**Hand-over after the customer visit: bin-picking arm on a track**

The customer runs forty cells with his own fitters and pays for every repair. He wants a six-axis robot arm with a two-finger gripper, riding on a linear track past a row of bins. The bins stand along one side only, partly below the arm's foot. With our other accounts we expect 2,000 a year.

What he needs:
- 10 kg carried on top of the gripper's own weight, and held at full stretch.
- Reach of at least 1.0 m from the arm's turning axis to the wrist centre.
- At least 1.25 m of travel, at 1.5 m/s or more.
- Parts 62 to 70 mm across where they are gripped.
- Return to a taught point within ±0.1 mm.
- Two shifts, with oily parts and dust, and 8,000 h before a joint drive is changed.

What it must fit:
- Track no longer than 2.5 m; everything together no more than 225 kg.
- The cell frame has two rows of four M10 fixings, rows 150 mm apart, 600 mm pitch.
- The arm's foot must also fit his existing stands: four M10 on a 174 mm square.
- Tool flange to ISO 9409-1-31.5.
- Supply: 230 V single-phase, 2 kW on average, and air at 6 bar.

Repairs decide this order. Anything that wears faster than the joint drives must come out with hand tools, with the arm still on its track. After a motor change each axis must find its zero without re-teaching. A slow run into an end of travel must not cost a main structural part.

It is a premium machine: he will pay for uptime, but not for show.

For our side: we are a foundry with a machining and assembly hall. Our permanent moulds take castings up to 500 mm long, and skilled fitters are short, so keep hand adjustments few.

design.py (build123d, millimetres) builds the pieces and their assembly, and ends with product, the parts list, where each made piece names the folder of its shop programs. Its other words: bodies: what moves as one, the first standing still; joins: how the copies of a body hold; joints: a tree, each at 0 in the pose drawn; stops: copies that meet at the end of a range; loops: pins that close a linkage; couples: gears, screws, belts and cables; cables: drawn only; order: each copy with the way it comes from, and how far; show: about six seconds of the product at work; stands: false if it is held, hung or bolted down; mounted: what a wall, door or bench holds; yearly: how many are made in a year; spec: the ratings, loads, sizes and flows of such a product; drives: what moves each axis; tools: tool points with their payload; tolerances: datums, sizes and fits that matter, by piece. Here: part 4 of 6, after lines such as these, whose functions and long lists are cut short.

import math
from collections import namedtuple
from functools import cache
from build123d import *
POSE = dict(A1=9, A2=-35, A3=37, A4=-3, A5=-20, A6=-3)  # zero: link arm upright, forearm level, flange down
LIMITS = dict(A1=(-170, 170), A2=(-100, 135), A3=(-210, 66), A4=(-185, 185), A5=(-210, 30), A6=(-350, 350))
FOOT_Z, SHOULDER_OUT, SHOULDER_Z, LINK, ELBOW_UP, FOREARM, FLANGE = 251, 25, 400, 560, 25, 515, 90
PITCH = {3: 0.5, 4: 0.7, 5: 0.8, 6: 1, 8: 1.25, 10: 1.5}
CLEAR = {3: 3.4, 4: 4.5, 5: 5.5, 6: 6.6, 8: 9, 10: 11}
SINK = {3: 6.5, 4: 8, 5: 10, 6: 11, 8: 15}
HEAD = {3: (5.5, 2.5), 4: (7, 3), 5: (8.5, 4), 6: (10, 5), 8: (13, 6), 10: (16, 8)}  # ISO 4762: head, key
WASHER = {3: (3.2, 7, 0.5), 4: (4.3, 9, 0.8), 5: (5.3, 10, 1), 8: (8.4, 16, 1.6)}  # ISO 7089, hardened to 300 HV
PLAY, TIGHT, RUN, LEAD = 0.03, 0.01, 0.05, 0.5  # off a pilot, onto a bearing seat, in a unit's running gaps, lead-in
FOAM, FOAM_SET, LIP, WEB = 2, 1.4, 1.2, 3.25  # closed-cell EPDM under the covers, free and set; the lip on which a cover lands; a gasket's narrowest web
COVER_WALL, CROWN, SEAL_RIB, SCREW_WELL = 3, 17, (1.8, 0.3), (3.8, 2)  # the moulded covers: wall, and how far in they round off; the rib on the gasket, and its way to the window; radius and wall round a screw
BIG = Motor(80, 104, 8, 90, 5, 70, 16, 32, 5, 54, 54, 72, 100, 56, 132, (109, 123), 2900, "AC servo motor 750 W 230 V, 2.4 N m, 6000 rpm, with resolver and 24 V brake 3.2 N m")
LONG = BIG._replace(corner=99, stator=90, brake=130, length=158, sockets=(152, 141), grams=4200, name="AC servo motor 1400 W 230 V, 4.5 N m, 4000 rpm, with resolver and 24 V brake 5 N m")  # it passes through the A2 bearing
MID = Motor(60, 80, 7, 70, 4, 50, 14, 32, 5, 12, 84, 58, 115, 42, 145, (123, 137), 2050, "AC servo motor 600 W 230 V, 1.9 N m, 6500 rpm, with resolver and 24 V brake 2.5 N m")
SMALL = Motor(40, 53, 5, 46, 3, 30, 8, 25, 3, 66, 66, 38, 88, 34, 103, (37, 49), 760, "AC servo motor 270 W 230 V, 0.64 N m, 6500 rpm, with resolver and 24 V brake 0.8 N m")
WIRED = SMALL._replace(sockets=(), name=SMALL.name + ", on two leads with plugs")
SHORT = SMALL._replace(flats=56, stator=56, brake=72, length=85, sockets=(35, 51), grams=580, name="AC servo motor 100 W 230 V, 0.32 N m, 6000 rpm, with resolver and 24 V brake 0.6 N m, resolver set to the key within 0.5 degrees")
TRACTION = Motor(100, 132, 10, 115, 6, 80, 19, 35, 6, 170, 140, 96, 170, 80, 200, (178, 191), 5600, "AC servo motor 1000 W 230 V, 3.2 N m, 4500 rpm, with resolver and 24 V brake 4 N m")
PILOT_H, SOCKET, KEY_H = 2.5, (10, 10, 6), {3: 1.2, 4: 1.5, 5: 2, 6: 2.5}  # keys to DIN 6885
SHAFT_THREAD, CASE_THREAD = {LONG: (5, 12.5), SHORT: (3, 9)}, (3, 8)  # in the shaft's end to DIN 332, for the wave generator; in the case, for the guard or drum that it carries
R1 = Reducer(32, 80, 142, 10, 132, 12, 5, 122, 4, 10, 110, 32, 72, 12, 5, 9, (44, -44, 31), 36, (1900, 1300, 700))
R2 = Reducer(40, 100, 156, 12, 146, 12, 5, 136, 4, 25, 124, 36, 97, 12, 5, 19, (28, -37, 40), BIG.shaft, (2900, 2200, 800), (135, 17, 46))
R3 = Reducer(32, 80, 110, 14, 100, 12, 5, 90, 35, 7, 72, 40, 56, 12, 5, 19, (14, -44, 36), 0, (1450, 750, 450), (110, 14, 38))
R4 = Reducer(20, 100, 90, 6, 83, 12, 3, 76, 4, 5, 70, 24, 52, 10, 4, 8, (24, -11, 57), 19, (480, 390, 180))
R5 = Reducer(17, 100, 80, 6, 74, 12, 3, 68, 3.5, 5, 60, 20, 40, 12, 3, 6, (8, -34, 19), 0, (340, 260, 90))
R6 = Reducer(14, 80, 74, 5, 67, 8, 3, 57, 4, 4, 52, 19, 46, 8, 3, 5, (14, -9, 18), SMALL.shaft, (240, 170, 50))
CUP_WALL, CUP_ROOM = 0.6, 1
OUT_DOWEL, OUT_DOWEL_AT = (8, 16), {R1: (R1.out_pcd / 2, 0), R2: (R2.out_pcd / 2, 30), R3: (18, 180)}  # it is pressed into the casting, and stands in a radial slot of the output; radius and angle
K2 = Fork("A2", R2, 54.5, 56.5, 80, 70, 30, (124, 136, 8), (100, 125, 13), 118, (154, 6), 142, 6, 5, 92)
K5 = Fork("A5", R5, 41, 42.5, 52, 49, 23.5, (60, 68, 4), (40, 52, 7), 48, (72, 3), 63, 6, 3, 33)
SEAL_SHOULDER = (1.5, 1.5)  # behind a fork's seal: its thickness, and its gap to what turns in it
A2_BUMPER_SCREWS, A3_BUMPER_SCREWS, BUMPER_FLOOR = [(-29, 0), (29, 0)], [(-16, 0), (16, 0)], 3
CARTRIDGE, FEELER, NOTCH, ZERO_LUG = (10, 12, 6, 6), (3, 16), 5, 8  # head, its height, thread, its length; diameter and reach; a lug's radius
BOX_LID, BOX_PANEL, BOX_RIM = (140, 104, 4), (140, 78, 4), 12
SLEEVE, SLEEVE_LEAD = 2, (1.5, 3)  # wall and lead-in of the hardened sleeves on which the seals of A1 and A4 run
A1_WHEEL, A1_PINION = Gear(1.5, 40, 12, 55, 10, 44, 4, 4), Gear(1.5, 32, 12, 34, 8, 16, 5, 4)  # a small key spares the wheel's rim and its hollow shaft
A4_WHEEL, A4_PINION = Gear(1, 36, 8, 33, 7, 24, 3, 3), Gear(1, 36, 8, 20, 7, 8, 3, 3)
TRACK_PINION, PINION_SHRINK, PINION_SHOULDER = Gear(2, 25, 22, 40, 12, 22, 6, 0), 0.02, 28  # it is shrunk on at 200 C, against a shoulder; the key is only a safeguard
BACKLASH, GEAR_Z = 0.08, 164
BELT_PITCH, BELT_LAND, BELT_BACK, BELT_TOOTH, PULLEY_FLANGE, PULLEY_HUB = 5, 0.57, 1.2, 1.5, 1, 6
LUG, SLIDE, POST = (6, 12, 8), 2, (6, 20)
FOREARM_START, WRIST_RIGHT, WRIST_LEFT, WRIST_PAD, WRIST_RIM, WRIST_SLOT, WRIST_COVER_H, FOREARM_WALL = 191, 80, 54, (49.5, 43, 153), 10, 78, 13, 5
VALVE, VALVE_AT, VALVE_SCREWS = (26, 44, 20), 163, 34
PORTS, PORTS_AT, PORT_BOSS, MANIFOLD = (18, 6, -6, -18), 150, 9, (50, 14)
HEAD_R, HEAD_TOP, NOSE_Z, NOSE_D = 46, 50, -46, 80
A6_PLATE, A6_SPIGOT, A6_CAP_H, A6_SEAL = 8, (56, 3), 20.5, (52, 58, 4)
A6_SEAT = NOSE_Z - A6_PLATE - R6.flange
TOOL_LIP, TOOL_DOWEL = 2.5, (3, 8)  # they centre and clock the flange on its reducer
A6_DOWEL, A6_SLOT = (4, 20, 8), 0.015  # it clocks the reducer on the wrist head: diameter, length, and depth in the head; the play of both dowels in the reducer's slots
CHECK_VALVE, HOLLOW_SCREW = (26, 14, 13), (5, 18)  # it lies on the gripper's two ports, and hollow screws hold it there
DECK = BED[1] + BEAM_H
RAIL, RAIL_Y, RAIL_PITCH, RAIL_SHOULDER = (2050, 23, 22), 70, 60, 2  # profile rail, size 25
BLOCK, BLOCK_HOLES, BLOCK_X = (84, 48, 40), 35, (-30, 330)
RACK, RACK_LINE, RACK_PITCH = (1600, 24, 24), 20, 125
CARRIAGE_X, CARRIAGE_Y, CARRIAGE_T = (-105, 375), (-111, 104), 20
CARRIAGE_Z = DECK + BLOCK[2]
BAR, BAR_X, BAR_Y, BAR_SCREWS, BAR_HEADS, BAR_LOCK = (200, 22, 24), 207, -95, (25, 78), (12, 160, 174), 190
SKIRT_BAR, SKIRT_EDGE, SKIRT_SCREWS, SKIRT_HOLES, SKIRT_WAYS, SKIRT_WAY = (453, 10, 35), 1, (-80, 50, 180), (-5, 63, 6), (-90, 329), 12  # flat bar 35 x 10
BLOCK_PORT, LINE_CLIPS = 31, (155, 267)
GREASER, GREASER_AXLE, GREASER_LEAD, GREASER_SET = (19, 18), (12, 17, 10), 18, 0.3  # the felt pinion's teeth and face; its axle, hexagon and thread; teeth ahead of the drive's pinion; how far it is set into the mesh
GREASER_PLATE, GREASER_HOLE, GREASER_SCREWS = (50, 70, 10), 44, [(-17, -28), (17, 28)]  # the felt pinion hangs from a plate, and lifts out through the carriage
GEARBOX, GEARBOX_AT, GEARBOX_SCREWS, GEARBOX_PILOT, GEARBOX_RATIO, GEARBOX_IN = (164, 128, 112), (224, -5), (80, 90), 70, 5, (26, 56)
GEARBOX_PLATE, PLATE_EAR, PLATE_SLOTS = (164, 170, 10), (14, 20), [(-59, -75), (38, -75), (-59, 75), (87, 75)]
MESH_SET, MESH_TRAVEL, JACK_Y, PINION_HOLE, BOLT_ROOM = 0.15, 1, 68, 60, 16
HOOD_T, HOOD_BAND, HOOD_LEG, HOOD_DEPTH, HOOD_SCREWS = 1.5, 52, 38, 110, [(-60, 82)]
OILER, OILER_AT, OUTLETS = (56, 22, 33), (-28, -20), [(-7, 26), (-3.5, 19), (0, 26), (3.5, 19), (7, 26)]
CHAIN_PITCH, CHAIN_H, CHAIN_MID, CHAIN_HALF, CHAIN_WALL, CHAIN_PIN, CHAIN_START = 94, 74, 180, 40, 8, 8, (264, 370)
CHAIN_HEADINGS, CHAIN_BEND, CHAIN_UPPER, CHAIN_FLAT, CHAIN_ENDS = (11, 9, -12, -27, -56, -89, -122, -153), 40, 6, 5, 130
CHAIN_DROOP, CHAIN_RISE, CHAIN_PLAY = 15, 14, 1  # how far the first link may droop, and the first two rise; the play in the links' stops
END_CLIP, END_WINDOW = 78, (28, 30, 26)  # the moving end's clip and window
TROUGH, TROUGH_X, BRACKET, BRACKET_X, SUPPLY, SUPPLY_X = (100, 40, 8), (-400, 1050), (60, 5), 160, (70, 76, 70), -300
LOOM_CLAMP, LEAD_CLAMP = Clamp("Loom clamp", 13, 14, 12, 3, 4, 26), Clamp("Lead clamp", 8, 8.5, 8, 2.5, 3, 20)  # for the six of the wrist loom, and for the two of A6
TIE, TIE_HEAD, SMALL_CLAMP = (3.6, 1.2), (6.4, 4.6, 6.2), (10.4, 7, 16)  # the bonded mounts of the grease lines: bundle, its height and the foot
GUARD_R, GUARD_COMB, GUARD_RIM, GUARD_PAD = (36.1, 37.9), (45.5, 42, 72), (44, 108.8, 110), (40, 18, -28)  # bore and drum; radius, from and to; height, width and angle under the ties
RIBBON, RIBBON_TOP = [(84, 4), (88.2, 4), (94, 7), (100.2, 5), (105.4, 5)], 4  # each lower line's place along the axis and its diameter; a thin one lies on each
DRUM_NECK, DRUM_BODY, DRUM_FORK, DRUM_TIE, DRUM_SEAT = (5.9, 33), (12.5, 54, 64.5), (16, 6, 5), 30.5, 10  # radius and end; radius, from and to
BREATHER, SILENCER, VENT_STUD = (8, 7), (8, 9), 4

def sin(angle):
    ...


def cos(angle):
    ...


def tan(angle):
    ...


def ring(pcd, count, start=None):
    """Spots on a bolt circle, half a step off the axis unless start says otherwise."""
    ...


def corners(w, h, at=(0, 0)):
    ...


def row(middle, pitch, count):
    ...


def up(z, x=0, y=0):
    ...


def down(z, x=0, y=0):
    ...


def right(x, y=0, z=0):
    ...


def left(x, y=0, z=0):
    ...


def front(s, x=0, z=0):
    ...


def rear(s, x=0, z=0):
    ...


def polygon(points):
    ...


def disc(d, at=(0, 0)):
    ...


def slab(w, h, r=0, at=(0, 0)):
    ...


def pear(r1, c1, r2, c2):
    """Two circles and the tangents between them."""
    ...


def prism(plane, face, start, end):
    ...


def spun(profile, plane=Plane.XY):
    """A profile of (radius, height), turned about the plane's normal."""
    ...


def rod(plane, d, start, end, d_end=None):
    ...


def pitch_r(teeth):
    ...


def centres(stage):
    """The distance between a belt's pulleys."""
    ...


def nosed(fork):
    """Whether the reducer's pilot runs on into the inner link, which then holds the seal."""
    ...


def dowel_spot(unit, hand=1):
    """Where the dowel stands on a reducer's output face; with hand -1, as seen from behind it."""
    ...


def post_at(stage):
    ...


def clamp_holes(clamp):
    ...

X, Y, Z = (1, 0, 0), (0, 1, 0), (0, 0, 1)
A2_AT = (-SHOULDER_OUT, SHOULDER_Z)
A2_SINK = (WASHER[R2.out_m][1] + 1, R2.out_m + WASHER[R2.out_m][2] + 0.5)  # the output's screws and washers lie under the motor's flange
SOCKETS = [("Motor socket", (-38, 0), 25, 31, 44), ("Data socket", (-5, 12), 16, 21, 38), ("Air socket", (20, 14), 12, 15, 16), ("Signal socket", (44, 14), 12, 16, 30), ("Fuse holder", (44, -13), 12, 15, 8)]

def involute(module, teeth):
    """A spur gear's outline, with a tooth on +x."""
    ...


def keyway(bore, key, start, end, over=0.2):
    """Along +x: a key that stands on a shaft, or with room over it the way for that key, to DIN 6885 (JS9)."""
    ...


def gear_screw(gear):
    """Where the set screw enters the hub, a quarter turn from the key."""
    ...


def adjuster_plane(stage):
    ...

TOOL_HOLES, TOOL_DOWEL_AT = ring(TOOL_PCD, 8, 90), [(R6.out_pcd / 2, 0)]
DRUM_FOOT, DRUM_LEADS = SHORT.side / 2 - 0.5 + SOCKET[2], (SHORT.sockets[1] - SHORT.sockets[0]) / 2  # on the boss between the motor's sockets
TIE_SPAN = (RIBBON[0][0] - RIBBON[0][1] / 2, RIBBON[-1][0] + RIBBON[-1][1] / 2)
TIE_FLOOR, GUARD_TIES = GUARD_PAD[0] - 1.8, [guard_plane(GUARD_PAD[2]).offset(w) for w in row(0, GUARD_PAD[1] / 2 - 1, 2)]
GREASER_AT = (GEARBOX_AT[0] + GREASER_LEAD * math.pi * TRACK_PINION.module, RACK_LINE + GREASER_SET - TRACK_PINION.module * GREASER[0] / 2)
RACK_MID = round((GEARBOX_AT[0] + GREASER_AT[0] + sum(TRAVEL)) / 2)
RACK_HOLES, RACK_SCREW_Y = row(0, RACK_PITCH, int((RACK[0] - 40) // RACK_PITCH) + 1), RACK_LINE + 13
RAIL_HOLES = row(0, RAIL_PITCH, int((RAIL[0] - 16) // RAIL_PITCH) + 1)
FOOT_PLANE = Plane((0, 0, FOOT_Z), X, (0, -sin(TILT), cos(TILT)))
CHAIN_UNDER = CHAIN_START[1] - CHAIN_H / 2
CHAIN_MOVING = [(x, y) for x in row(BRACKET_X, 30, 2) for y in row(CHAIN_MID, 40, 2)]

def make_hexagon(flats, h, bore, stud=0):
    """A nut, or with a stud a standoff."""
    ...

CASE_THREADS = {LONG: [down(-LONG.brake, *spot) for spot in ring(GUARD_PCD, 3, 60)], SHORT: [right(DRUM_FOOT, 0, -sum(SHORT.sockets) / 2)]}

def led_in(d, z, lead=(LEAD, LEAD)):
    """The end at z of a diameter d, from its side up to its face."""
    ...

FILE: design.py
def levels(unit):
    """Where the output's plate ends inside, where the teeth end, and where the crossed roller bearing begins: round the gear set, or before the floor of a cup that is wider than the output."""
    floor = unit.out_z - unit.plate
    return floor, floor - unit.cup[2] if unit.cup else floor - 1, floor + 1 if unit.out_d < 2.54 * unit.size else 1 - unit.flange


def raceway(unit, r):
    """The rollers' track on a radius, toward the output."""
    z = (unit.nose + levels(unit)[2]) / 2
    return [(r, z - 2), (r + 2, z), (r, z + 2)]


@cache
def make_reducer_housing(unit):
    """Outer ring of the crossed roller bearing and back cover, with the thin flexspline of a hat set or the circular spline of a cup set."""
    pitch, shaft, pilot, race = unit.size * 1.27, unit.shaft[0] / 2 + RUN, (unit.pilot - PLAY) / 2, unit.out_d / 2 + RUN
    _, teeth, bearing = levels(unit)
    back, end = unit.cup[0] / 2 if unit.cup and unit.cup[0] < unit.od else pilot, -unit.flange - unit.back
    if unit.cup:
        spline = teeth + unit.cup[1] - 0.2
        gear_set = [(pitch + CUP_ROOM, bearing), (pitch + CUP_ROOM, spline), (pitch + 0.2, spline), (pitch + 0.2, teeth - 0.2), (shaft, teeth - 0.2)]
    else:
        gear_set = [(pitch, bearing), (pitch, teeth), (pitch - CUP_WALL, teeth), (pitch - CUP_WALL, bearing), (shaft, bearing)]
    with BuildPart() as housing:
        add(spun([(shaft, end), (back, end), (back, -unit.flange), (unit.od / 2, -unit.flange), (unit.od / 2, 0), (pilot, 0), *led_in(unit.pilot, unit.nose, (0.3, 0.3)), (race, unit.nose), *raceway(unit, race)[::-1], (race, bearing), *gear_set]))
        add([rod(up(0, *spot), CLEAR[unit.m], -unit.flange, 0) for spot in ring(unit.pcd, unit.n)], mode=Mode.SUBTRACT)
        if unit is R6:  # the radial slot for the wrist head's dowel
            half, r = (A6_DOWEL[0] + A6_SLOT) / 2, unit.pcd / 2
            add(prism(Plane.XY, pear(half, (0, 0.2 - r), half, (0, -0.2 - r)), -unit.flange, 0), mode=Mode.SUBTRACT)
    return housing.part


@cache
def make_reducer_output(unit):
    """Inner ring of the bearing and output face, with the circular spline of a hat set or the flexspline of a cup set."""
    pitch, shaft, r = unit.size * 1.27, unit.shaft[0] / 2 + RUN, (unit.out_d - PLAY) / 2
    floor, teeth, bearing = levels(unit)
    cup = [(pitch - CUP_WALL, floor), (pitch - CUP_WALL, teeth), (pitch, teeth)]
    if not unit.cup:
        gear_set = [(pitch + 0.2, floor), (pitch + 0.2, bearing + 0.2), (r, bearing + 0.2)]
    elif r > pitch:
        gear_set = [*cup, (pitch, floor), (pitch + CUP_ROOM, floor), (pitch + CUP_ROOM, bearing + 0.2), (r, bearing + 0.2)]
    else:
        gear_set = [*cup, (pitch, floor + CUP_WALL), (r, floor + CUP_WALL)]
    with BuildPart() as output:
        add(spun([(shaft, floor), *gear_set, *raceway(unit, r), *led_in(unit.out_d, unit.out_z), (shaft, unit.out_z)]))
        add([rod(up(unit.out_z, *spot), unit.out_m, -output_thread(unit), 0) for spot in ring(unit.out_pcd, unit.out_n)], mode=Mode.SUBTRACT)
        if unit in OUT_DOWEL_AT or unit is R6:  # the dowel's radial slot
            spot, d, depth = (Vector(TOOL_DOWEL_AT[0]), TOOL_DOWEL[0], unit.plate) if unit is R6 else (Vector(dowel_spot(unit)), OUT_DOWEL[0], OUT_DOWEL[1] / 2 + 0.5)
            half, slip = (d + (A6_SLOT if unit is R6 else PLAY)) / 2, spot.normalized() * 0.2
            add(prism(up(unit.out_z), pear(half, tuple(spot - slip), half, tuple(spot + slip)), -depth, 0), mode=Mode.SUBTRACT)
    return output.part


# A wave generator that sits on a motor's shaft has a web, by which it is screwed to the shaft's end: the motor, and the web's faces on that end and under the screw's head
A2_WEB, A6_WEB = K2.right - K2.web - LONG.reach, A6_SEAT - NOSE_Z - A6_SPIGOT[1] + SHORT.reach
WEBS = {R2: (LONG, A2_WEB, A2_WEB - 6), R6: (SHORT, A6_WEB, A6_WEB + 3)}


def output_thread(unit):
    return 2 * unit.out_m + 2 if unit.cup or unit is R6 else unit.plate


@cache
def make_wave_generator(unit):
    """The cam with its thin bearing, on a hollow shaft, a keyed hub or a pulley shaft."""
    d, start, end = unit.shaft
    teeth, width, cover = levels(unit)[1], 0.4 * unit.size, -unit.flange - unit.back - 2
    low = teeth + 0.5 if unit.cup else teeth - 0.5 - width
    keys = {R1: (A1_WHEEL.key, start + 1, cover), R3: (MID.key, start + 1, cover), R4: (A4_WHEEL.key, unit.out_z + 12, end - 7), R5: (SMALL.key, start + 1, cover)}
    with BuildPart() as cam:
        add([spun([(0, start), ((d - PLAY) / 2, start), *led_in(d, end), (0, end)]), rod(Plane.XY, 2.54 * unit.size - 1.4, low, low + width)])
        if unit in keys:
            add(keyway(d, *keys[unit], 0))
        if unit.bore:
            add(rod(Plane.XY, unit.bore, start, end), mode=Mode.SUBTRACT)
        if unit in WEBS:
            motor, *faces = WEBS[unit]
            add(keyway(unit.bore, motor.key, start, end), mode=Mode.SUBTRACT)
            add(rod(Plane.XY, d - 2, *sorted(faces)))
            add(rod(Plane.XY, CLEAR[SHAFT_THREAD[motor][0]], start, end), mode=Mode.SUBTRACT)
    return cam.part


def pulley_face(stage):
    return stage.width + 2


@cache
def make_pulley(stage, driven):
    """Its z = 0 lies on the belt's middle; a groove lies on +x; the hub points to +z. The driven one has no flange on that side, the outer, so that the belt slides off."""
    teeth = stage.driven if driven else stage.drive
    r, half, bore = pitch_r(teeth) - BELT_LAND, pulley_face(stage) / 2, stage.motor.shaft
    with BuildPart() as pulley:
        with BuildSketch():
            Circle(r)
            with PolarLocations(r - 0.5, teeth):
                Circle(BELT_TOOTH + 0.15, mode=Mode.SUBTRACT)
        extrude(amount=half, both=True)
        add([rod(Plane.XY, 2 * r + 5, z, z + PULLEY_FLANGE) for z in [-half - PULLEY_FLANGE, half][:2 - driven]] + [rod(Plane.XY, bore + 12, half, half + PULLEY_FLANGE + PULLEY_HUB)])
        add([rod(Plane.XY, bore, -20, 20), keyway(bore, stage.motor.key, -20, 20), rod(pulley_screw(stage), 3, -7, 0)], mode=Mode.SUBTRACT)
    return pulley.part


def pulley_screw(stage):
    return Plane((0, stage.motor.shaft / 2 + 6, pulley_face(stage) / 2 + PULLEY_FLANGE + PULLEY_HUB / 2), X, Y)


@cache
def make_belt(stage):
    """The driven pulley stands at the origin and the motor's on -y; a tooth lies on +y."""
    loop = lambda more: pear(pitch_r(stage.driven) + more, (0, 0), pitch_r(stage.drive) + more, (0, -centres(stage)))
    line, count = loop(0).outer_wire(), stage.length // BELT_PITCH
    start = line.param_at_point((0, pitch_r(stage.driven), 0))
    teeth = []
    for k in range(count):
        spot = line.position_at((start + k / count) % 1)
        teeth.append(spot + (Vector(0, min(max(spot.Y, -centres(stage)), 0)) - spot).normalized() * (BELT_LAND + 0.5))
    with BuildPart() as belt:
        with BuildSketch():
            add(loop(BELT_BACK))
            add(loop(-BELT_LAND), mode=Mode.SUBTRACT)
            with Locations(*teeth):
                Circle(BELT_TOOTH)
        extrude(amount=stage.width / 2, both=True)
    return belt.part


@cache
def make_stud_part(d, h, m, stud, tip=0):
    """A round part on a threaded stud: a stop post, a buffer with its cap, a plug."""
    nose = [(d / 2 - 1, h - tip), (d / 2 + 1, h - tip + 2), (d / 2 + 1, h - 4), (d / 2 - 3, h)] if tip else [(d / 2, h - 0.5), (d / 2 - 0.5, h)]
    with BuildPart() as post:
        add(spun([(0, -stud), (m / 2, -stud), (m / 2, 0), (d / 2 - bool(tip), 0), *nose, (0, h)]))
    return post.part


@cache
def make_vent(d, h):
    """A breather or a silencer: its M5 stud is hollow, and it is open to the side."""
    with BuildPart() as vent:
        add(make_stud_part(d, h, 5, VENT_STUD))
        add([rod(Plane.XY, 3, -VENT_STUD, h / 2 + 1.5), rod(right(0, 0, h / 2), 3, -d, d)], mode=Mode.SUBTRACT)
    return vent.part


@cache
def make_grease_nipple():
    """DIN 3405 A, M6: the gun's nozzle is pressed into its cup."""
    with BuildPart() as nipple:
        add(make_hexagon(7, 3, 6, 5.5))
        add(spun([(0, 1), (3, 1), (3, 3), (2.5, 3), (0, 1.5)]))
    return nipple.part


@cache
def make_felt_pinion():
    with BuildPart() as felt:
        extrude(involute(TRACK_PINION.module, GREASER[0]), GREASER[1], dir=Z)
        add(rod(Plane.XY, GREASER_AXLE[0] + 0.2, 0, GREASER[1]), mode=Mode.SUBTRACT)
    return felt.part


GREASER_DROP = CARRIAGE_T + BLOCK[2] - RACK[2] + GREASER[1]  # from the greaser's plate to the felt's lower face


@cache
def make_greaser_axle():
    """Its z = 0 lies on the felt's lower face. The grease comes down its stud, and leaves by a cross hole inside the felt."""
    (d, flats, m), top = GREASER_AXLE, GREASER_DROP + GREASER_PLATE[2]
    with BuildPart() as axle:
        add(spun([(0, -1.7), (d / 2 + 3, -1.7), (d / 2 + 3, -0.2), (d / 2, -0.2), (d / 2, GREASER_DROP), (m / 2, GREASER_DROP), (m / 2, top), (0, top)]))
        with BuildSketch(up(GREASER[1] + 0.2)):
            RegularPolygon(flats / 2, 6, major_radius=False)
        extrude(amount=GREASER_DROP - GREASER[1] - 0.2)
        add([rod(Plane.XY, 3, GREASER[1] / 2 - 1, top), rod(right(0, 0, GREASER[1] / 2), 2.5, -d, d), rod(up(top), 5, -6, 0)], mode=Mode.SUBTRACT)
    return axle.part


@cache
def make_harness_clamp(clamp):
    """A saddle on two screws, with two ties drawn round the bundle, which runs along x."""
    cradle, bundle = clamp.span - HEAD[clamp.m][0] - 2, right(0, 0, clamp.height)
    with BuildPart() as saddle:
        extrude(slab(clamp.span + 2 * clamp.m + 1, clamp.width, 2), clamp.foot)
        extrude(slab(cradle, 0.75 * clamp.width), clamp.height - clamp.bundle / 4)
        add([rod(bundle, clamp.bundle + 2 * TIE[1], x - TIE[0] / 2, x + TIE[0] / 2) for x in row(0, cradle - TIE[0] - 1, 2)])
        add([rod(bundle, clamp.bundle, -cradle, cradle), *(rod(up(0, *spot), CLEAR[clamp.m], 0, clamp.foot) for spot in clamp_holes(clamp))], mode=Mode.SUBTRACT)
    return saddle.part


def tie(bundle, head):
    """A cable tie, drawn tight round an outline and cut off at its head."""
    with BuildPart() as strap:
        extrude(Face(bundle.outer_wire().offset_2d(TIE[1])), TIE[0] / 2, both=True)
        extrude(head * slab(*TIE_HEAD[:2], 0.5, (0, TIE_HEAD[1] / 2)), TIE_HEAD[2] / 2, both=True)
        extrude(bundle, TIE_HEAD[2], both=True, mode=Mode.SUBTRACT)
    return strap.part


@cache
def make_ribbon_tie():
    first, crest, last = ((z, GUARD_PAD[0] + d + RIBBON_TOP) for z, d in RIBBON[::2])
    bundle = polygon([(TIE_SPAN[0], TIE_FLOOR), (TIE_SPAN[1], TIE_FLOOR), (TIE_SPAN[1], last[1] - 0.5), crest, (TIE_SPAN[0], first[1] - 0.5)])
    return tie(bundle.fillet_2d(2, bundle.vertices().sort_by(Axis.Y)[2:]), Pos(first[0] + 3, first[1] + 1))


@cache
def make_drum_tie():
    neck, lead = DRUM_NECK[0], RIBBON_TOP / 2
    return tie((pear(neck, (0, 0), lead, (0, DRUM_LEADS)) + pear(neck, (0, 0), lead, (0, -DRUM_LEADS))).face(), Pos(0, DRUM_LEADS + lead))


@cache
def make_line_mount():
    """A bonded foot with a tie; the grease lines run along x."""
    d, height, foot = SMALL_CLAMP
    with BuildPart() as clamp:
        extrude(slab(foot, foot, 2), 1.5)
        extrude(slab(6, d / 2), height)
        add(rod(right(0, 0, height), d + 2, -3, 3))
        add(rod(right(0, 0, height), d, -foot, foot), mode=Mode.SUBTRACT)
    return clamp.part


@cache
def make_fitting():
    """An elbow on an M5 stud, for a 4 mm line; its mouth points to +x."""
    with BuildPart() as fitting:
        add([rod(Plane.XY, 5, -4.5, 0), rod(Plane.XY, 9, 0, 13), rod(right(0, 0, 8), 8.5, 0, 14)])
        add([rod(Plane.XY, 2.5, -4.5, 8), rod(right(0, 0, 8), 4, -1, 14)], mode=Mode.SUBTRACT)
    return fitting.part


@cache
def make_check_valve():
    """It lies on the gripper's two ports; its mouths point to +y, and its hand vent stands between the screws."""
    w, d, h = CHECK_VALVE
    with BuildPart() as block:
        extrude(slab(w, d, 2), h)
        add([rod(rear(0, x, 8), 8.5, 0, 14) for x in (-8, 8)] + [rod(up(h), 4, 0, 1.5)])
        add([rod(rear(0, x, 8), 4, 0, 14) for x in (-8, 8)] + [rod(up(0, x), CLEAR[5], 0, h) for x in (-8, 8)], mode=Mode.SUBTRACT)
    return block.part


@cache
def make_hollow_screw():
    """The air passes from its cross hole to its tip."""
    m, length = HOLLOW_SCREW
    with BuildPart() as screw:
        with BuildSketch():
            RegularPolygon(4, 6, major_radius=False)
        extrude(amount=4)
        add(rod(Plane.XY, m, -length, 0))
        add([rod(Plane.XY, 2.5, -length, -3.5), rod(right(0, 0, 8 - CHECK_VALVE[2]), 2, -m, m)], mode=Mode.SUBTRACT)
    return screw.part


PLUG_OUTLET = left(24, 0, 26)


@cache
def make_socket(hole, d, length):
    """A panel socket with its plug in it; the panel's outer face is z = 0. The motor plug is angled toward the chain."""
    with BuildPart() as socket:
        add(spun([(0, -BOX_PANEL[2] - 10), (hole / 2, -BOX_PANEL[2] - 10), (hole / 2, 0), (d / 2, 0), (d / 2, 0.35 * length), (d / 2 - 2, 0.35 * length), (d / 2 - 2, 0.8 * length), (d / 4, length), (0, length)]))
        if hole == SOCKETS[0][2]:
            add(rod(PLUG_OUTLET, 18, -PLUG_OUTLET.origin.dot(PLUG_OUTLET.z_dir), 0))
    return socket.part


MANIFOLD_TOP = WRIST_RIGHT - K5.right + WRIST_COVER_H - COVER_WALL
VALVE_PORTS = [up(MANIFOLD_TOP + FOAM_SET + COVER_WALL, x, VALVE_AT - PORTS_AT) for x in PORTS]


@cache
def make_valve_block():
    """Its manifold reaches through the belt cover, which so carries no line."""
    with BuildPart() as valve:
        extrude(slab(VALVE[1], VALVE[0], 3), 5)
        extrude(slab(VALVE_SCREWS - 8, VALVE[0], 2), VALVE[2])
        add(prism(Plane.XY, slab(*MANIFOLD, 2, (0, VALVE_AT - PORTS_AT)), VALVE[2] - 8, MANIFOLD_TOP))
        add([rod(port, PORT_BOSS, -FOAM_SET - COVER_WALL, 0) for port in VALVE_PORTS])
        add([rod(port, 5, -6, 0) for port in VALVE_PORTS], mode=Mode.SUBTRACT)
        add([rod(up(0, x), CLEAR[3], 0, 5) for x in (-VALVE_SCREWS / 2, VALVE_SCREWS / 2)], mode=Mode.SUBTRACT)
    return valve.part


def rail_section(play):
    w, h = RAIL[1] / 2 + play, RAIL[2] + play
    half = [(w, -play), (w, 6), (w - 3.2, 9), (w - 3.2, 13), (w, 16), (w, h - 2), (w - 2, h)]
    return polygon([*half, *((-y, z) for y, z in half[::-1])])


@cache
def make_rail():
    with BuildPart() as rail:
        extrude(right(0) * rail_section(0), RAIL[0] / 2, both=True)
        with Locations(*[(x, 0, RAIL[2]) for x in RAIL_HOLES]):
            CounterBoreHole(3.5, SINK[6] / 2, 9, RAIL[2])
    return rail.part


BLOCK_PORTS = [side(BLOCK[0] / 2, 0, BLOCK_PORT) for side in (left, right)]


@cache
def make_rail_block():
    with BuildPart() as block:
        extrude(right(0) * slab(BLOCK[1], BLOCK[2] - 5.5, 1, (0, (BLOCK[2] + 5.5) / 2)), BLOCK[0] / 2 - 13, both=True)
        extrude(right(0) * slab(BLOCK[1] - 2, BLOCK[2] - 7.5, 3, (0, (BLOCK[2] + 4.5) / 2)), BLOCK[0] / 2, both=True)
        add([prism(right(0), rail_section(RUN), -BLOCK[0], BLOCK[0]), *(rod(up(BLOCK[2], *spot), 6, -9, 0) for spot in corners(BLOCK_HOLES, BLOCK_HOLES))], mode=Mode.SUBTRACT)
        add([rod(port, 5, -6, 0) for port in BLOCK_PORTS], mode=Mode.SUBTRACT)  # the unused one comes sealed
    return block.part


@cache
def make_rack():
    """Its pitch line is y = 0, and a gap between two teeth lies under the pinion."""
    m, step = TRACK_PINION.module, math.pi * TRACK_PINION.module
    first = (GEARBOX_AT[0] - RACK_MID + RACK[0] / 2) % step - RACK[0] / 2
    gaps = [first + k * step for k in range(1, int(RACK[0] / step) - 1)]
    flank = lambda y: step / 4 + BACKLASH / 2 - y * tan(20)
    teeth = [p for x in gaps for p in ((x - flank(-m), -m), (x - flank(1.25 * m), 1.25 * m), (x + flank(1.25 * m), 1.25 * m), (x + flank(-m), -m))]
    with BuildPart() as rack:
        extrude(polygon([(-RACK[0] / 2, -m), *teeth, (RACK[0] / 2, -m), (RACK[0] / 2, RACK[1] - m), (-RACK[0] / 2, RACK[1] - m)]), RACK[2], dir=Z)
        with Locations(*[(x, RACK_SCREW_Y - RACK_LINE, RACK[2]) for x in RACK_HOLES]):
            CounterBoreHole(3.5, SINK[6] / 2, 11, RACK[2])
    return rack.part


GEARBOX_INPUT = Plane((GEARBOX_IN[0], GEARBOX[1] / 2, GEARBOX_IN[1]), Z, Y)
GEARBOX_FRONT = front(GEARBOX[1] / 2)
OUTPUT_END = DECK + 3 - CARRIAGE_Z - CARRIAGE_T - GEARBOX_PLATE[2]


def gearbox_shafts(gap):
    """The output shaft with its wheel, and the hollow input with its pinion."""
    seat, r, shoulder, wheel = (TRACK_PINION.bore + PINION_SHRINK) / 2, PINION_SHOULDER / 2 + gap, OUTPUT_END + TRACK_PINION.face + TRACK_PINION.hub, GEARBOX_IN[1] - 17
    output = spun([(0, OUTPUT_END), (seat - LEAD, OUTPUT_END), (seat, OUTPUT_END + 2 * LEAD), (seat, shoulder), (r, shoulder), (r, wheel - 14 - gap), (48 + gap, wheel - 14 - gap), (48 + gap, wheel + gap), (0, wheel + gap)])
    return output, spun([(0, -60 - gap), (16.8 + gap, -60 - gap), (16.8 + gap, gap - 10), (14 + gap, gap - 10), (14 + gap, -PILOT_H - 2 + gap), (0, -PILOT_H - 2 + gap)], GEARBOX_INPUT)


@cache
def make_gearbox_housing():
    (w, d, h), z = GEARBOX, GEARBOX[2] - 70
    with BuildPart() as housing:
        extrude(slab(w, d, 4), h)
        chamfer(housing.edges().group_by(Axis.Z)[-1], 2)
        add(rod(Plane.XY, GEARBOX_PILOT - PLAY, -8, 0))
        add([prism(GEARBOX_FRONT, disc(30, (-22, z)) - disc(27, (-22, z)), -2, 0), prism(GEARBOX_FRONT, slab(80, 4, 0, (33, z)), -2, 0)], mode=Mode.SUBTRACT)
        add([prism(right(w / 2), slab(26, 74, 4, (y, z)), -4, 0) for y in (-38, 0, 38)], mode=Mode.SUBTRACT)
        add([prism(front(0), slab(w + 2, h, 0, (0, h / 2 + 6)) - slab(w - 3, 2 * h - 3, 4), -y - 1, 1 - y) for y in (54, 58)], mode=Mode.SUBTRACT)  # the seams of the motor's adapter
        add([*gearbox_shafts(RUN), rod(GEARBOX_INPUT, TRACTION.pilot, -PILOT_H - 2, 0)], mode=Mode.SUBTRACT)
        add([rod(plane, m, -depth, 0) for plane, m, depth in GEARBOX_THREADS], mode=Mode.SUBTRACT)
    return housing.part


def on(plane, spots):
    return [Plane(plane.location * Pos(*spot)) for spot in spots]


GEARBOX_THREADS = [*((p, 8, 16) for p in on(down(0), corners(*GEARBOX_SCREWS))), *((p, 6, 14) for p in on(GEARBOX_INPUT, ring(TRACTION.pcd, 4))), *((p, 6, 12) for p in on(GEARBOX_FRONT, HOOD_SCREWS)),
                   *((p, 5, 12) for p in on(up(GEARBOX[2]), [(x, OILER_AT[1]) for x in row(OILER_AT[0], OILER[0] - 12, 2)]))]


@cache
def make_gearbox_output():
    with BuildPart() as shaft:
        add([gearbox_shafts(0)[0], keyway(TRACK_PINION.bore, TRACK_PINION.key, OUTPUT_END + 1, OUTPUT_END + TRACK_PINION.face + TRACK_PINION.hub, 0)])
    return shaft.part


@cache
def make_gearbox_input():
    with BuildPart() as shaft:
        add(gearbox_shafts(0)[1])
        add([rod(GEARBOX_INPUT, TRACTION.shaft, -TRACTION.reach - 1, 0), GEARBOX_INPUT.location * keyway(TRACTION.shaft, TRACTION.key, -TRACTION.reach - 1, 0)], mode=Mode.SUBTRACT)
    return shaft.part


@cache
def make_grease_distributor():
    with BuildPart() as block:
        extrude(slab(*OILER[:2], 2), OILER[2])
        add(prism(front(0), slab(OILER[0] - 24, 24), -OILER[1], OILER[1]), mode=Mode.SUBTRACT)
        add([rod(right(OILER[0] / 2, *spot), 6.5, 0, 14) for spot in OUTLETS] + [rod(left(OILER[0] / 2, 0, OILER[2] - 9), 17, 0, 16)])
        add([rod(up(0, x), CLEAR[5], 0, OILER[2]) for x in row(0, OILER[0] - 12, 2)], mode=Mode.SUBTRACT)
    return block.part


def chain_pivots():
    """The chain's pivots in x and z, from the carriage to the trough."""
    spots = [CHAIN_START]
    for heading in CHAIN_HEADINGS:
        spots.append((spots[-1][0] + CHAIN_PITCH * cos(heading), spots[-1][1] + CHAIN_PITCH * sin(heading)))
    low = TROUGH[2] + CHAIN_H / 2
    x = spots[-1][0] - math.sqrt(CHAIN_PITCH**2 - (spots[-1][1] - low) ** 2)
    return spots + [(x - k * CHAIN_PITCH, low) for k in range(CHAIN_FLAT + 1)]


SUPPLY_SCREWS, TROUGH_EARTH = [(x, CHAIN_MID) for x in row(SUPPLY_X, SUPPLY[0] + 16, 2)], (SUPPLY_X + 100, CHAIN_MID - 30)
CHAIN_FIXED = [(x, y) for x in row(chain_pivots()[-1][0] - CHAIN_ENDS + 26, 30, 2) for y in row(CHAIN_MID, 40, 2)]


def chain_piece(length, eye, knuckle):
    """From its pivot at the origin along +x: the outer half of each side has the eye, the inner half the knuckle and its pin."""
    horn = 23
    band = lambda a, b: slab(b - a, CHAIN_H, 0, ((a + b) / 2, 0))
    outer, inner = band(0, length - horn * knuckle), band(horn * eye, length)
    if eye:
        outer, inner = outer + disc(CHAIN_H) - disc(CHAIN_PIN + 0.4), inner - disc(CHAIN_H + 1)
    if knuckle:
        outer, inner = outer - disc(CHAIN_H + 1, (length, 0)), inner + disc(CHAIN_H, (length, 0))
    for way in (-1, 1):
        side = lambda face, a, b: prism(front(0), face.face(), way * (CHAIN_HALF - a), way * (CHAIN_HALF - b))
        add([side(outer, 0, CHAIN_WALL / 2 - 0.2), side(inner, CHAIN_WALL / 2 + 0.2, CHAIN_WALL), side(outer & inner, 1, CHAIN_WALL - 1)])
        if knuckle:
            add(side(disc(CHAIN_PIN, (length, 0)), 1, CHAIN_WALL - 1))


CLIPS = [(y, z) for y in (-1, 1) for z in (-1, 1)]


def clip_place(y, z, x=CHAIN_PITCH / 2):
    return Pos(x, y * CHAIN_HALF, z * CHAIN_H / 2) * Rot(0, 90 - 90 * z, 90 + 90 * y)


@cache
def make_chain_clip():
    with BuildPart() as clip:
        extrude(front(-2) * (disc(26, (0, -2)) & slab(40, 20, 0, (0, -10))), 2.5, dir=(0, -1, 0))
    return clip.part


@cache
def make_chain_link():
    shape = make_chain_clip()
    with BuildPart() as link:
        chain_piece(CHAIN_PITCH, True, True)
        add([prism(front(0), slab(18, 6, 0, (CHAIN_PITCH / 2, z * (CHAIN_H / 2 - 3))), CHAIN_WALL - CHAIN_HALF, CHAIN_HALF - CHAIN_WALL) for z in (-1, 1)])
        add([clip_place(*spot) * shape for spot in CLIPS], mode=Mode.SUBTRACT)
    return link.part


@cache
def make_chain_end(fixed):
    """An end bracket with its foot; the fixed one lies on its back."""
    x, z = (CHAIN_ENDS - 26, CHAIN_H / 2 - 3) if fixed else (26, 3 - CHAIN_H / 2)
    shape = make_chain_clip()
    with BuildPart() as end:
        chain_piece(CHAIN_ENDS, fixed, not fixed)
        add(prism(front(0), slab(52, 6, 0, (x, z)), CHAIN_WALL - CHAIN_HALF, CHAIN_HALF - CHAIN_WALL))
        add([rod(up(z, *spot), CLEAR[5], -3, 3) for spot in corners(30, 40, (x, 0))], mode=Mode.SUBTRACT)
        if not fixed:
            add([prism(front(0), slab(*END_WINDOW[:2], 3, (END_WINDOW[2], 0)), -CHAIN_HALF, CHAIN_HALF), *(clip_place(y, 1, END_CLIP) * shape for y in (-1, 1))], mode=Mode.SUBTRACT)
    return end.part


@cache
def make_supply_connector():
    with BuildPart() as housing:
        extrude(slab(SUPPLY[0] + 30, SUPPLY[1], 4), 6)
        extrude(slab(*SUPPLY[:2], 6), SUPPLY[2])
        fillet(housing.edges().group_by(Axis.Z)[-1], 4)
        add([rod(up(0, x), CLEAR[5], 0, 6) for x in row(0, SUPPLY[0] + 16, 2)], mode=Mode.SUBTRACT)
    return housing.part


# ======== Where each copy stands, what carries it, and how it gets there ========

F0 = FOOT_PLANE.location
F1 = F0 * Rot(0, 0, POSE["A1"])
C2 = F1 * Pos(0, *A2_AT)
F2 = C2 * Rot(POSE["A2"], 0, 0)
C3 = F2 * Pos(0, 0, LINK)
F3 = C3 * Rot(POSE["A3"], 0, 0)
F4 = F3 * Pos(0, 0, ELBOW_UP) * Rot(0, -POSE["A4"], 0)
C5 = F4 * Pos(0, -FOREARM, 0)
F5 = C5 * Rot(POSE["A5"], 0, 0)
F6 = F5 * Rot(0, 0, POSE["A6"])
WORLD, FLIP = Location(), Rot(180, 0, 0)

AT, PIECES, BODIES, PLACE, JOINS, JOINTS, COUPLES, LOOPS = {}, {}, {"frame": []}, {}, [], [], [], []
COVER_PLASTIC, COVER_WHITE, GUIDE_PLASTIC, BUMPER_WHITE = "PC-ABS", "#f1efe9 plastic", "PA6-GF30", "#ece7d8 rubber"
WHITE, STEEL, BLACK = "#f1efe9 paint", "bright steel", "#1e1e21 anodised aluminium"
# The castings are used as cast and bear 160 MPa, so each screw that holds a reducer's output to one has a hardened washer. With the M5 drawn to 8.5 kN (155 MPa) and a friction of 0.15,
# twelve hold 550 N m on A1, 740 on A2 and 430 on A3, 1.4 times the drive's peak, and a dowel keeps each output from slipping in a crash; the M3 of A5, at 3.5 kN, hold 125.
CASTING, BILLET, SHEET, C45, GEAR_STEEL = "aluminium A356", "aluminium 6061-T6", "aluminium 5052-H32", "steel C45", "alloy steel 42CrMo4"


def spots_on(frame, plane, spots=((0, 0),)):
    return [frame * plane.location * Pos(*spot) for spot in spots]


def point(frame, *p):
    return [round(v, 4) for v in (frame * Pos(*p)).position]


def way(frame, *d):
    return [round(v, 7) for v in (frame * Pos(*d)).position - frame.position]


def copies(name, body, places, entry):
    """Lists copies of a piece on a body, and gives their names."""
    PIECES[name], names = entry, []
    for place in places if isinstance(places, list) else [places]:
        AT.setdefault(name, []).append(place)
        names.append(f"{name}-{len(AT[name])}")
        PLACE[names[-1]] = place
    BODIES.setdefault(body, []).extend(names)
    return names


def made(name, body, places, material, finish, **more):
    return copies(name, body, places, {"folder": name.lower().replace(" ", "_"), "material": material, "finish": finish, **more})


def bought(name, body, places, what, material=None, finish=None, grams=None, **more):
    return copies(name, body, places, {"bought": what, **{k: v for k, v in dict(material=material, finish=finish, grams=grams).items() if v}, **more})


def thread(plane, m, depth, male=False, pitch=None):
    return {"male": male, "d": m, "pitch": pitch or PITCH[m], "from": point(plane.location, 0, 0, 0), "to": point(plane.location, 0, 0, -depth)}


def put(names, sense=1, travel=60, along=None):
    """A step: the copies come along the first one's own z, or against it."""
    return {"put": names, "from": along or way(PLACE[names[0]], 0, 0, sense), "travel": travel}


def sidelong(step, frame, axis, sunk=0):
    """Under something: the copies come in from the side on which they stand, and then go home."""
    out, home = Vector(way(frame, *axis)), [v * (step["travel"] + sunk) for v in step["from"]]
    return [{"put": names, "path": [home, list(out * 150 * side)]} for side in (-1, 1) if (names := [n for n in step["put"] if (PLACE[n].position - frame.position).dot(out) * side > 0])]


def group(name, steps, along, travel):
    return [{"group": name, "steps": steps}, {"put": ["@" + name], "from": along, "travel": travel}]


def screws(body, frame, plane, spots, m, length, locked=False):
    """Cap screws whose heads bear on the plane, as a step; those that turn, have a short grip, clamp something soft or must seal are locked."""
    return put(bought(f"Cap screw M{m}x{length}" + " with thread lock" * locked, body, spots_on(frame, plane, spots), f"ISO4762 M{m}x{length}"), 1, length + 2)


def washered(body, frame, plane, spots, m, length):
    """Cap screws on hardened washers, which spread their preload over the metal under them, as steps."""
    washers = bought(f"Hardened washer M{m}", body, spots_on(frame, plane, spots), f"ISO7089 M{m}")
    return [put(washers, 1, length), screws(body, frame, plane.offset(WASHER[m][2]), spots, m, length)]


def button_screws(body, frame, plane, spots, length):
    """Low round heads, where a cable sweeps over them."""
    return put(bought(f"Button screw M3x{length} with thread lock", body, spots_on(frame, plane, spots), f"ISO7380 M3x{length}"), 1, length + 2)

def set_screw(body, frame, plane, m, length, wall):
    return put(bought(f"Set screw M{m}x{length} with thread lock", body, spots_on(frame, plane.offset(length - wall - PLAY / 2)), f"ISO4026 M{m}x{length}"), 1, wall + 3)


def dowels(body, places, d, length, host, sense=1):
    names = bought(f"Dowel pin {d}x{length}", body, places, f"ISO2338 {d}x{length}")
    JOINS.extend([name, host[0], "press"] for name in names)
    return put(names, sense, length + 5)


def output_dowel(body, seat, unit, host):
    """Half in the casting, half in the output of the reducer that stands on seat."""
    return dowels(body, spots_on(seat, up(unit.out_z - OUT_DOWEL[1] / 2), [dowel_spot(unit)]), *OUT_DOWEL, host, -1)


def hinge(name, on_body, moves, frame, axis=Z, **more):
    JOINTS.append({"name": name, "type": "hinge", "on": on_body, "moves": moves, "at": point(frame, 0, 0, 0), "axis": way(frame, *axis), **more})


def axis(name, on_body, moves, frame, direction):
    hinge(name, on_body, moves, frame, direction, range=[limit - POSE[name] for limit in LIMITS[name]])


MOTOR_NAMES = {BIG: "Large", LONG: "Long", MID: "Medium", SMALL: "Small", WIRED: "Wired", SHORT: "Short", TRACTION: "Track"}
MOTORS = {}


def servo(name, body, motor, case, rotor):
    """A motor's two parts; its rotor turns on a hinge of its own."""
    size = MOTOR_NAMES[motor]
    in_case = {"threads": [thread(plane, *CASE_THREAD) for plane in CASE_THREADS[motor]]} if motor in CASE_THREADS else {}
    in_shaft = {"threads": [thread(up(motor.reach), *SHAFT_THREAD[motor])]} if motor in SHAFT_THREAD else {}
    names = bought(f"{size} servo motor", body, case, motor.name, "aluminium", "black paint", round(0.78 * motor.grams), **in_case)
    names += bought(f"{size} motor rotor", f"{name} rotor", rotor, motor.name, "alloy steel", STEEL, round(0.22 * motor.grams), **in_shaft)
    hinge(f"{name} rotor", body, f"{name} rotor", rotor)
    MOTORS[name] = (names, body, case, motor)
    return names


def motor_screws(name, length, locked=False):
    _, body, case, motor = MOTORS[name]
    return screws(body, case, down(-motor.flange), ring(motor.pcd, 4), motor.m, length, locked)


def shaft_screw(name, unit, seat, length):
    """It draws a wave generator's web against the end of its motor's shaft."""
    motor, end, head = WEBS[unit]
    return screws(f"{name} rotor", seat, (up if head > end else down)(head), [(0, 0)], SHAFT_THREAD[motor][0], length, True)


def reducer(name, unit, housing, output, cam):
    """A reducer's three parts, each given as its body and its place."""
    what = f"strain wave reducer, high-torque {'cup' if unit.cup else 'hat'} unit {unit.size}, {unit.ratio} to 1, with crossed roller bearing" + (f", hollow, bore {unit.bore}" if unit in (R1, R4) else "") + f" ({name})"
    threads = [thread(plane, unit.out_m, output_thread(unit)) for plane in on(up(unit.out_z), ring(unit.out_pcd, unit.out_n))]
    return (bought(f"{name} reducer housing", *housing, what, "alloy steel", "grey steel", unit.grams[0]) + bought(f"{name} reducer output", *output, what, "bearing steel", STEEL, unit.grams[1], threads=threads)
            + bought(f"{name} wave generator", *cam, what, "alloy steel", STEEL, unit.grams[2]))


def geared(follows, drive, ratio, between, **more):
    COUPLES.append({"follows": follows, "drive": drive, "ratio": ratio, "between": between, **more})


def gear(name, body, spec, place):
    """A gear, and the step that locks it with a set screw."""
    names = made(name, body, place, GEAR_STEEL, "blackened steel")
    return names, set_screw(body, place, gear_screw(spec), spec.screw, spec.screw + 1, (spec.hub_d - spec.bore) / 2)


def lip_seal(name, body, place, size, host, sense, rubber="NBR"):
    names = bought(f"{name} lip seal", body, place, "rotary shaft seal {}x{}x{} {}".format(*size, rubber), f"rubber {rubber}", "black rubber", round(size[0] * size[2] / 35))
    JOINS.append([names[0], host[0], "press"])
    return put(names, sense, 40)


def wear_sleeve(name, body, place, d, length, host):
    names = bought(f"{name} wear sleeve", body, place, f"seal track ring {d - 2 * SLEEVE} x {d} x {length}, hardened 58 HRC and plunge-ground", "stainless steel", "ground steel", round(d * length / 22))
    JOINS.append([names[0], host[0], "glue"])
    return put(names, 1, length + 10)


def bumper(names, body, spots):
    """A bumper on its two sunk screws, as steps."""
    return [put(names, 1, 30), screws(body, PLACE[names[0]], up(BUMPER_FLOOR), spots, 4, 10, True)]


def stock_bumper(name, body, place, what, grams):
    return bought(name, body, place, f"polyurethane bumper {what}, 90 Shore A", "TPU", BUMPER_WHITE, grams)


def pads(name, body, places, size, host):
    names = bought(name, body, places, "polyurethane buffer pad {:g} x {:g} x {:g}, 90 Shore A".format(*size), "TPU", "black rubber", round(math.prod(size) / 830, 1))
    JOINS.extend([pad, host[0], "glue"] for pad in names)
    return [put([pad], 1, 10) for pad in names]


def cover_screws(body, frame, plane, spots, length):
    """They are locked by a nylon patch, since a liquid would crack the covers."""
    return put(bought(f"Cap screw M4x{length} with nylon patch", body, spots_on(frame, plane, spots), f"ISO4762 M4x{length}"), 1, length + 2)


def cover(name, seal, body, place, shell):
    """A cover on its gasket, as steps."""
    sheet = made(seal, body, place, "foam", "black rubber")
    top = made(name, body, place * Pos(0, 0, FOAM_SET), COVER_PLASTIC, COVER_WHITE)
    return [put(sheet), put(top), cover_screws(body, place, up(FOAM_SET + shell.floor), shell.spots, 4 + 2 * shell.floor)]


def earth_stud(body, frame, plane, spot):
    return [put(bought("Earth lug", body, spots_on(frame, plane, [spot]), "ring terminal M4 for 4 mm2", "copper", "tin", 0.5), 1, 10),
            put(bought("Toothed lock washer", body, spots_on(frame, plane.offset(1), [spot]), "toothed lock washer DIN 6797 A 4.3", "spring steel", STEEL, 0.1), 1, 10),
            screws(body, frame, plane.offset(1.5), [spot], 4, 8, True)]


def harness_clamp(body, place, clamp, length):
    """A saddle and its two screws, as steps."""
    saddle = bought(clamp.name, body, place, f"screw-on cable saddle with two ties, for a bundle of {clamp.bundle:g}", "PA6", "black plastic", round(clamp.bundle / 5))
    seat = (body, place, up(clamp.foot), clamp_holes(clamp))
    return [put(saddle, 1, 10), button_screws(*seat, length) if clamp is LEAD_CLAMP else screws(*seat, clamp.m, length, True)]


def line_mount(body, place, host):
    names = bought("Small harness clamp", body, place, "bonded cable mount {2} x {2} with tie, for a bundle of {0:.0f}".format(*SMALL_CLAMP), "PA6", "black plastic", 1)
    JOINS.append([names[0], host[0], "glue"])
    return put(names, 1, 20)


def ties(name, body, places, length, host):
    names = bought(name, body, places, f"cable tie {TIE[0]} x {length}, heat-stabilised", "PA6", "black plastic", length / 200, flexible=True)
    JOINS.extend([strap, host[0], "tie"] for strap in names)
    return [{"put": [strap], "in_place": "tied"} for strap in names]


def cartridge(body, frame, plane, name="Zero cartridge", reach=FEELER[1]):
    entry = dict(threads=[thread(up(0), CARTRIDGE[2], CARTRIDGE[3], True)])
    return put(bought(name, body, spots_on(frame, plane), f"mastering gauge cartridge M6 with cap and sprung feeler, {reach} long", "stainless steel", STEEL, 7 + reach // 16, **entry), 1, reach + 3)


def fittings(body, places):
    return put(bought("Push-in elbow", body, places, "push-in elbow M5 for 4 mm tube", "brass", "nickel", 7, threads=[thread(up(0), 5, 4.5, True)]), 1, 10)


def stud_part(name, body, places, what, grams, m, stud, material="steel", finish="black paint"):
    return put(bought(name, body, places, what, material, finish, grams, threads=[thread(up(0), m, stud, True)]), 1, stud + 5)


def screw_plug(body, frame, plane):
    return stud_part("Screw plug", body, spots_on(frame, plane), "brass screw plug M5", 2, 5, 5, "brass", "brass")


def fork_joint(fork, outer, inner, centre, frame, lengths, cam):
    """What holds the inner link in a fork. outer, inner: a body and its casting; gives the reducer and the steps before and after it."""
    name, unit, (d, big, w) = fork.axis, fork.reducer, fork.bearing
    axis(name, outer[0], inner[0], frame, X)
    parts = reducer(name, unit, (outer[0], centre * left(-fork.right).location), (inner[0], frame * left(-fork.right).location), cam)
    if nosed(fork):
        seal = lip_seal(name, inner[0], frame * left(LEAD - fork.hub).location, fork.seal, inner[1], -1)
    else:
        seal = lip_seal(name, outer[0], centre * right(fork.cheek + SEAL_SHOULDER[0]).location, fork.seal, outer[1], 1)
    output = (inner[0], frame, left(-fork.web - A2_SINK[1] * (fork is K2)), ring(unit.out_pcd, unit.out_n), unit.out_m, lengths[1])
    bolts = [screws(outer[0], centre, right(fork.right + unit.flange), ring(unit.pcd, unit.n), unit.m, lengths[0]), *washered(*output)]
    seat, what = centre * right(0.5 - fork.hub).location, f"thin section ball bearing {d}x{big}x{w} 2RS"
    trunnion = made(f"{name} trunnion", outer[0], centre * right(-fork.left).location, C45, "blackened steel")
    rings = bought(f"{name} bearing inner ring", outer[0], seat, what, "bearing steel", STEEL, round((big**2 - d**2) * w / 400)) + bought(f"{name} bearing outer ring", inner[0], seat, what, "bearing steel", STEEL, round((big**2 - d**2) * w / 480))
    JOINS.extend([[rings[0], trunnion[0], "press"], [rings[1], inner[1][0], "glue"]])
    flange = (outer[0], centre, left(fork.left + fork.flange[1]), ring(fork.pcd, fork.n))
    support = [*group(f"{name} support", [put(trunnion), put(rings, 1, 30)], way(centre, -1, 0, 0), 110), button_screws(*flange, lengths[2]) if fork is K5 else screws(*flange, fork.m, lengths[2])]
    return parts, seal, bolts, support


def pulley_places(stage, plane):
    """Both pulleys, each with a groove on a tooth of the belt; the driven one has its hub outward, the motor's inward."""
    line = plane * Pos(0, 0, stage.line)
    return line * Rot(0, 0, 90), line * Pos(0, -centres(stage), 0) * FLIP * Rot(0, 0, 90 + 180 / stage.drive)


def pulley_shaft(stage, plane):
    """The wave generator that carries the driven pulley: its body and its place."""
    return f"{stage.fork.axis} input", pulley_places(stage, plane)[0] * Pos(0, 0, stage.fork.right - stage.line) * FLIP


def belt_drive(stage, body, casting, plane, parts, motor_screw):
    """Motor, sliding plate, pulleys and belt. plane: on the joint's axis, with its y away from the motor."""
    name, fork, motor = stage.fork.axis, stage.fork, stage.motor
    driven, drive = pulley_places(stage, plane)
    seat = plane * Pos(0, -centres(stage), fork.right)
    hinge(f"{name} input", body, f"{name} input", driven)
    unit = servo(name, body, motor, seat * Rot(0, 0, -90), drive * Pos(0, 0, stage.line - fork.right) * FLIP)
    pulleys = [bought(f"{name} {role} pulley", f"{name} {role}", place, f"timing pulley HTD 5M, {teeth} teeth, {stage.width} mm belt, bore {motor.shaft}, keyway, {flanges}", "aluminium", "aluminium", teeth * stage.width // 5, threads=[thread(pulley_screw(stage), 3, 6)])
               for teeth, role, place, flanges in ((stage.driven, "input", driven, "one flange"), (stage.drive, "rotor", drive, "two flanges"))]
    locks = [set_screw(f"{name} {role}", place, pulley_screw(stage), 3, 4, 6) for role, place in (("input", driven), ("rotor", drive))]
    belt = bought(f"{name} belt", body, plane * Pos(0, 0, stage.line), f"timing belt HTD 5M, 5 mm pitch, {stage.width} wide, endless, {stage.length} long", "rubber", "black rubber", stage.length * stage.width // 290, flexible=True)
    slide = made(f"{name} motor plate", body, seat, C45, "zinc steel")
    nut = bought("Lock nut M4", body, spots_on(seat, adjuster_plane(stage)), "ISO4032 M4")
    adjuster = bought(f"Adjuster M4x{stage.adjuster}", body, spots_on(seat, adjuster_plane(stage).offset(7.2)), f"ISO4017 M4x{stage.adjuster}")
    geared(f"{name} input", name, -fork.reducer.ratio if fork.reducer.cup else fork.reducer.ratio + 1, [parts[2], parts[1]], unit=True)
    COUPLES.append({"follows": f"{name} rotor", "drive": f"{name} input", "between": [pulleys[1][0], pulleys[0][0]], "belt": belt[0]})
    out, wall = way(plane, 0, 0, 1), fork.right - fork.cheek
    gearing = group(f"{name} gearing", [put(parts), put(pulleys[0]), locks[0]], out, 110)
    steps = [put(slide), *group(f"{name} adjuster", [put(adjuster), put(nut, -1, 25)], way(seat, 0, -1, 0), 22), put(unit, -1), motor_screws(name, motor_screw), put(pulleys[1], -1), locks[1]]
    return gearing, [dowels(body, spots_on(seat, up(3 - wall), [(0, post_at(stage))]), *POST, casting), *group(f"{name} motor", steps, out, 220),
                     screws(body, seat, up(stage.plate_t), [(-stage.clamp, 0), (stage.clamp, 0)], 4, stage.clamp_l),
                     {"put": belt, "in_place": "wound"}]  # the endless belt is looped over the motor's pulley and slid onto the other


CHAIN_BODIES, CHAIN_BLACK = ["carriage", *(f"chain {k}" for k in range(1, len(chain_pivots()))), "frame"], "#1d1d1f plastic"


def chain_places():
    """The moving end, each link, and the fixed end."""
    pivots = [(CHAIN_START[0] - CHAIN_ENDS, CHAIN_START[1]), *chain_pivots()]
    ends = [*pivots[1:], (pivots[-1][0] - 1, pivots[-1][1])]
    return [Pos(a[0], CHAIN_MID, a[1]) * Rot(0, -math.degrees(math.atan2(b[1] - a[1], b[0] - a[0])), 0) for a, b in zip(pivots, ends)]


def energy_chain():
    """Link by link from both ends, each sprung onto the last, and closed in the bend."""
    what, places = f"energy chain, pitch {CHAIN_PITCH}, {CHAIN_H} x {2 * CHAIN_HALF}, with end brackets and their strain relief", chain_places()
    part = lambda name, body, at, finish, grams: bought(name, body, at, what, "PA6", finish, grams)
    clips = lambda body, at: part("Chain clip", body, at, "#d8392f plastic", 1)
    steps = [put(part("Moving chain end", "carriage", places[0], CHAIN_BLACK, 160) + clips("carriage", [places[0] * clip_place(y, 1, END_CLIP) for y in (-1, 1)])), screws("carriage", WORLD, up(CHAIN_UNDER + 6), CHAIN_MOVING, 5, 12, True),
             put(part("Fixed chain end", "frame", places[-1], CHAIN_BLACK, 160), -1, 50), screws("frame", WORLD, up(TROUGH[2] + 6), CHAIN_FIXED, 5, 14, True)]
    for k in [*range(1, CHAIN_UPPER + 1), *range(len(places) - 2, CHAIN_UPPER, -1)]:
        held_by = k - 1 if k <= CHAIN_UPPER else k + 1
        link = part("Chain link", CHAIN_BODIES[k], places[k], CHAIN_BLACK, 130) + clips(CHAIN_BODIES[k], [places[k] * clip_place(*spot) for spot in CLIPS])
        x, _, z = way(places[held_by].inverse() * places[k], *X)
        bend = round(math.degrees(math.atan2(z, x)), 1)
        # The links' own stops let them bend one way only, from straight to the bend's radius; so the upper run carries itself.
        # The first two are reverse-bend links, by which the chain rises from its pivoting end; that end's stop keeps them off the motor.
        back = -CHAIN_RISE if k <= 2 else bend - CHAIN_PLAY
        span = [back, bend + (CHAIN_DROOP if k == 1 else CHAIN_BEND)] if k <= CHAIN_UPPER else [bend - CHAIN_BEND, bend + CHAIN_PLAY * (CHAIN_BODIES[held_by] != "frame")]
        hinge(CHAIN_BODIES[k], CHAIN_BODIES[held_by], CHAIN_BODIES[k], places[max(k, held_by)], Y, limp=True, range=span)
        steps.append({"put": link, "in_place": "opened"})
    LOOPS.append({"between": CHAIN_BODIES[CHAIN_UPPER:CHAIN_UPPER + 2], "at": point(places[CHAIN_UPPER + 1], 0, 0, 0), "axis": Y})
    return steps


SKIRT_AT, BOX_AT = Pos(0, CARRIAGE_Y[0] + SKIRT_BAR[1] + 1, CARRIAGE_Z), Pos(GEARBOX_AT[0], GEARBOX_AT[1] + MESH_SET, CARRIAGE_Z + CARRIAGE_T + GEARBOX_PLATE[2])
OILER_PLACE = BOX_AT * Pos(*OILER_AT, GEARBOX[2] + HOOD_T)
BLOCK_ELBOWS = [Pos(x, y, DECK) * port.location * Rot(0, 0, turn) for x, port, turn in zip(BLOCK_X, BLOCK_PORTS, (0, 180)) for y in (-RAIL_Y, RAIL_Y)]
RACK_ELBOW = Pos(*GREASER_AT, CARRIAGE_Z + CARRIAGE_T + GREASER_PLATE[2]) * Rot(0, 0, -90)
LINE_MOUNTS = [Pos(x, CARRIAGE_Y[0] + 8 - 3 * (x > BAR_X), CARRIAGE_Z + (BAR[2] if x > BAR_X else CARRIAGE_T)) for x in LINE_CLIPS]
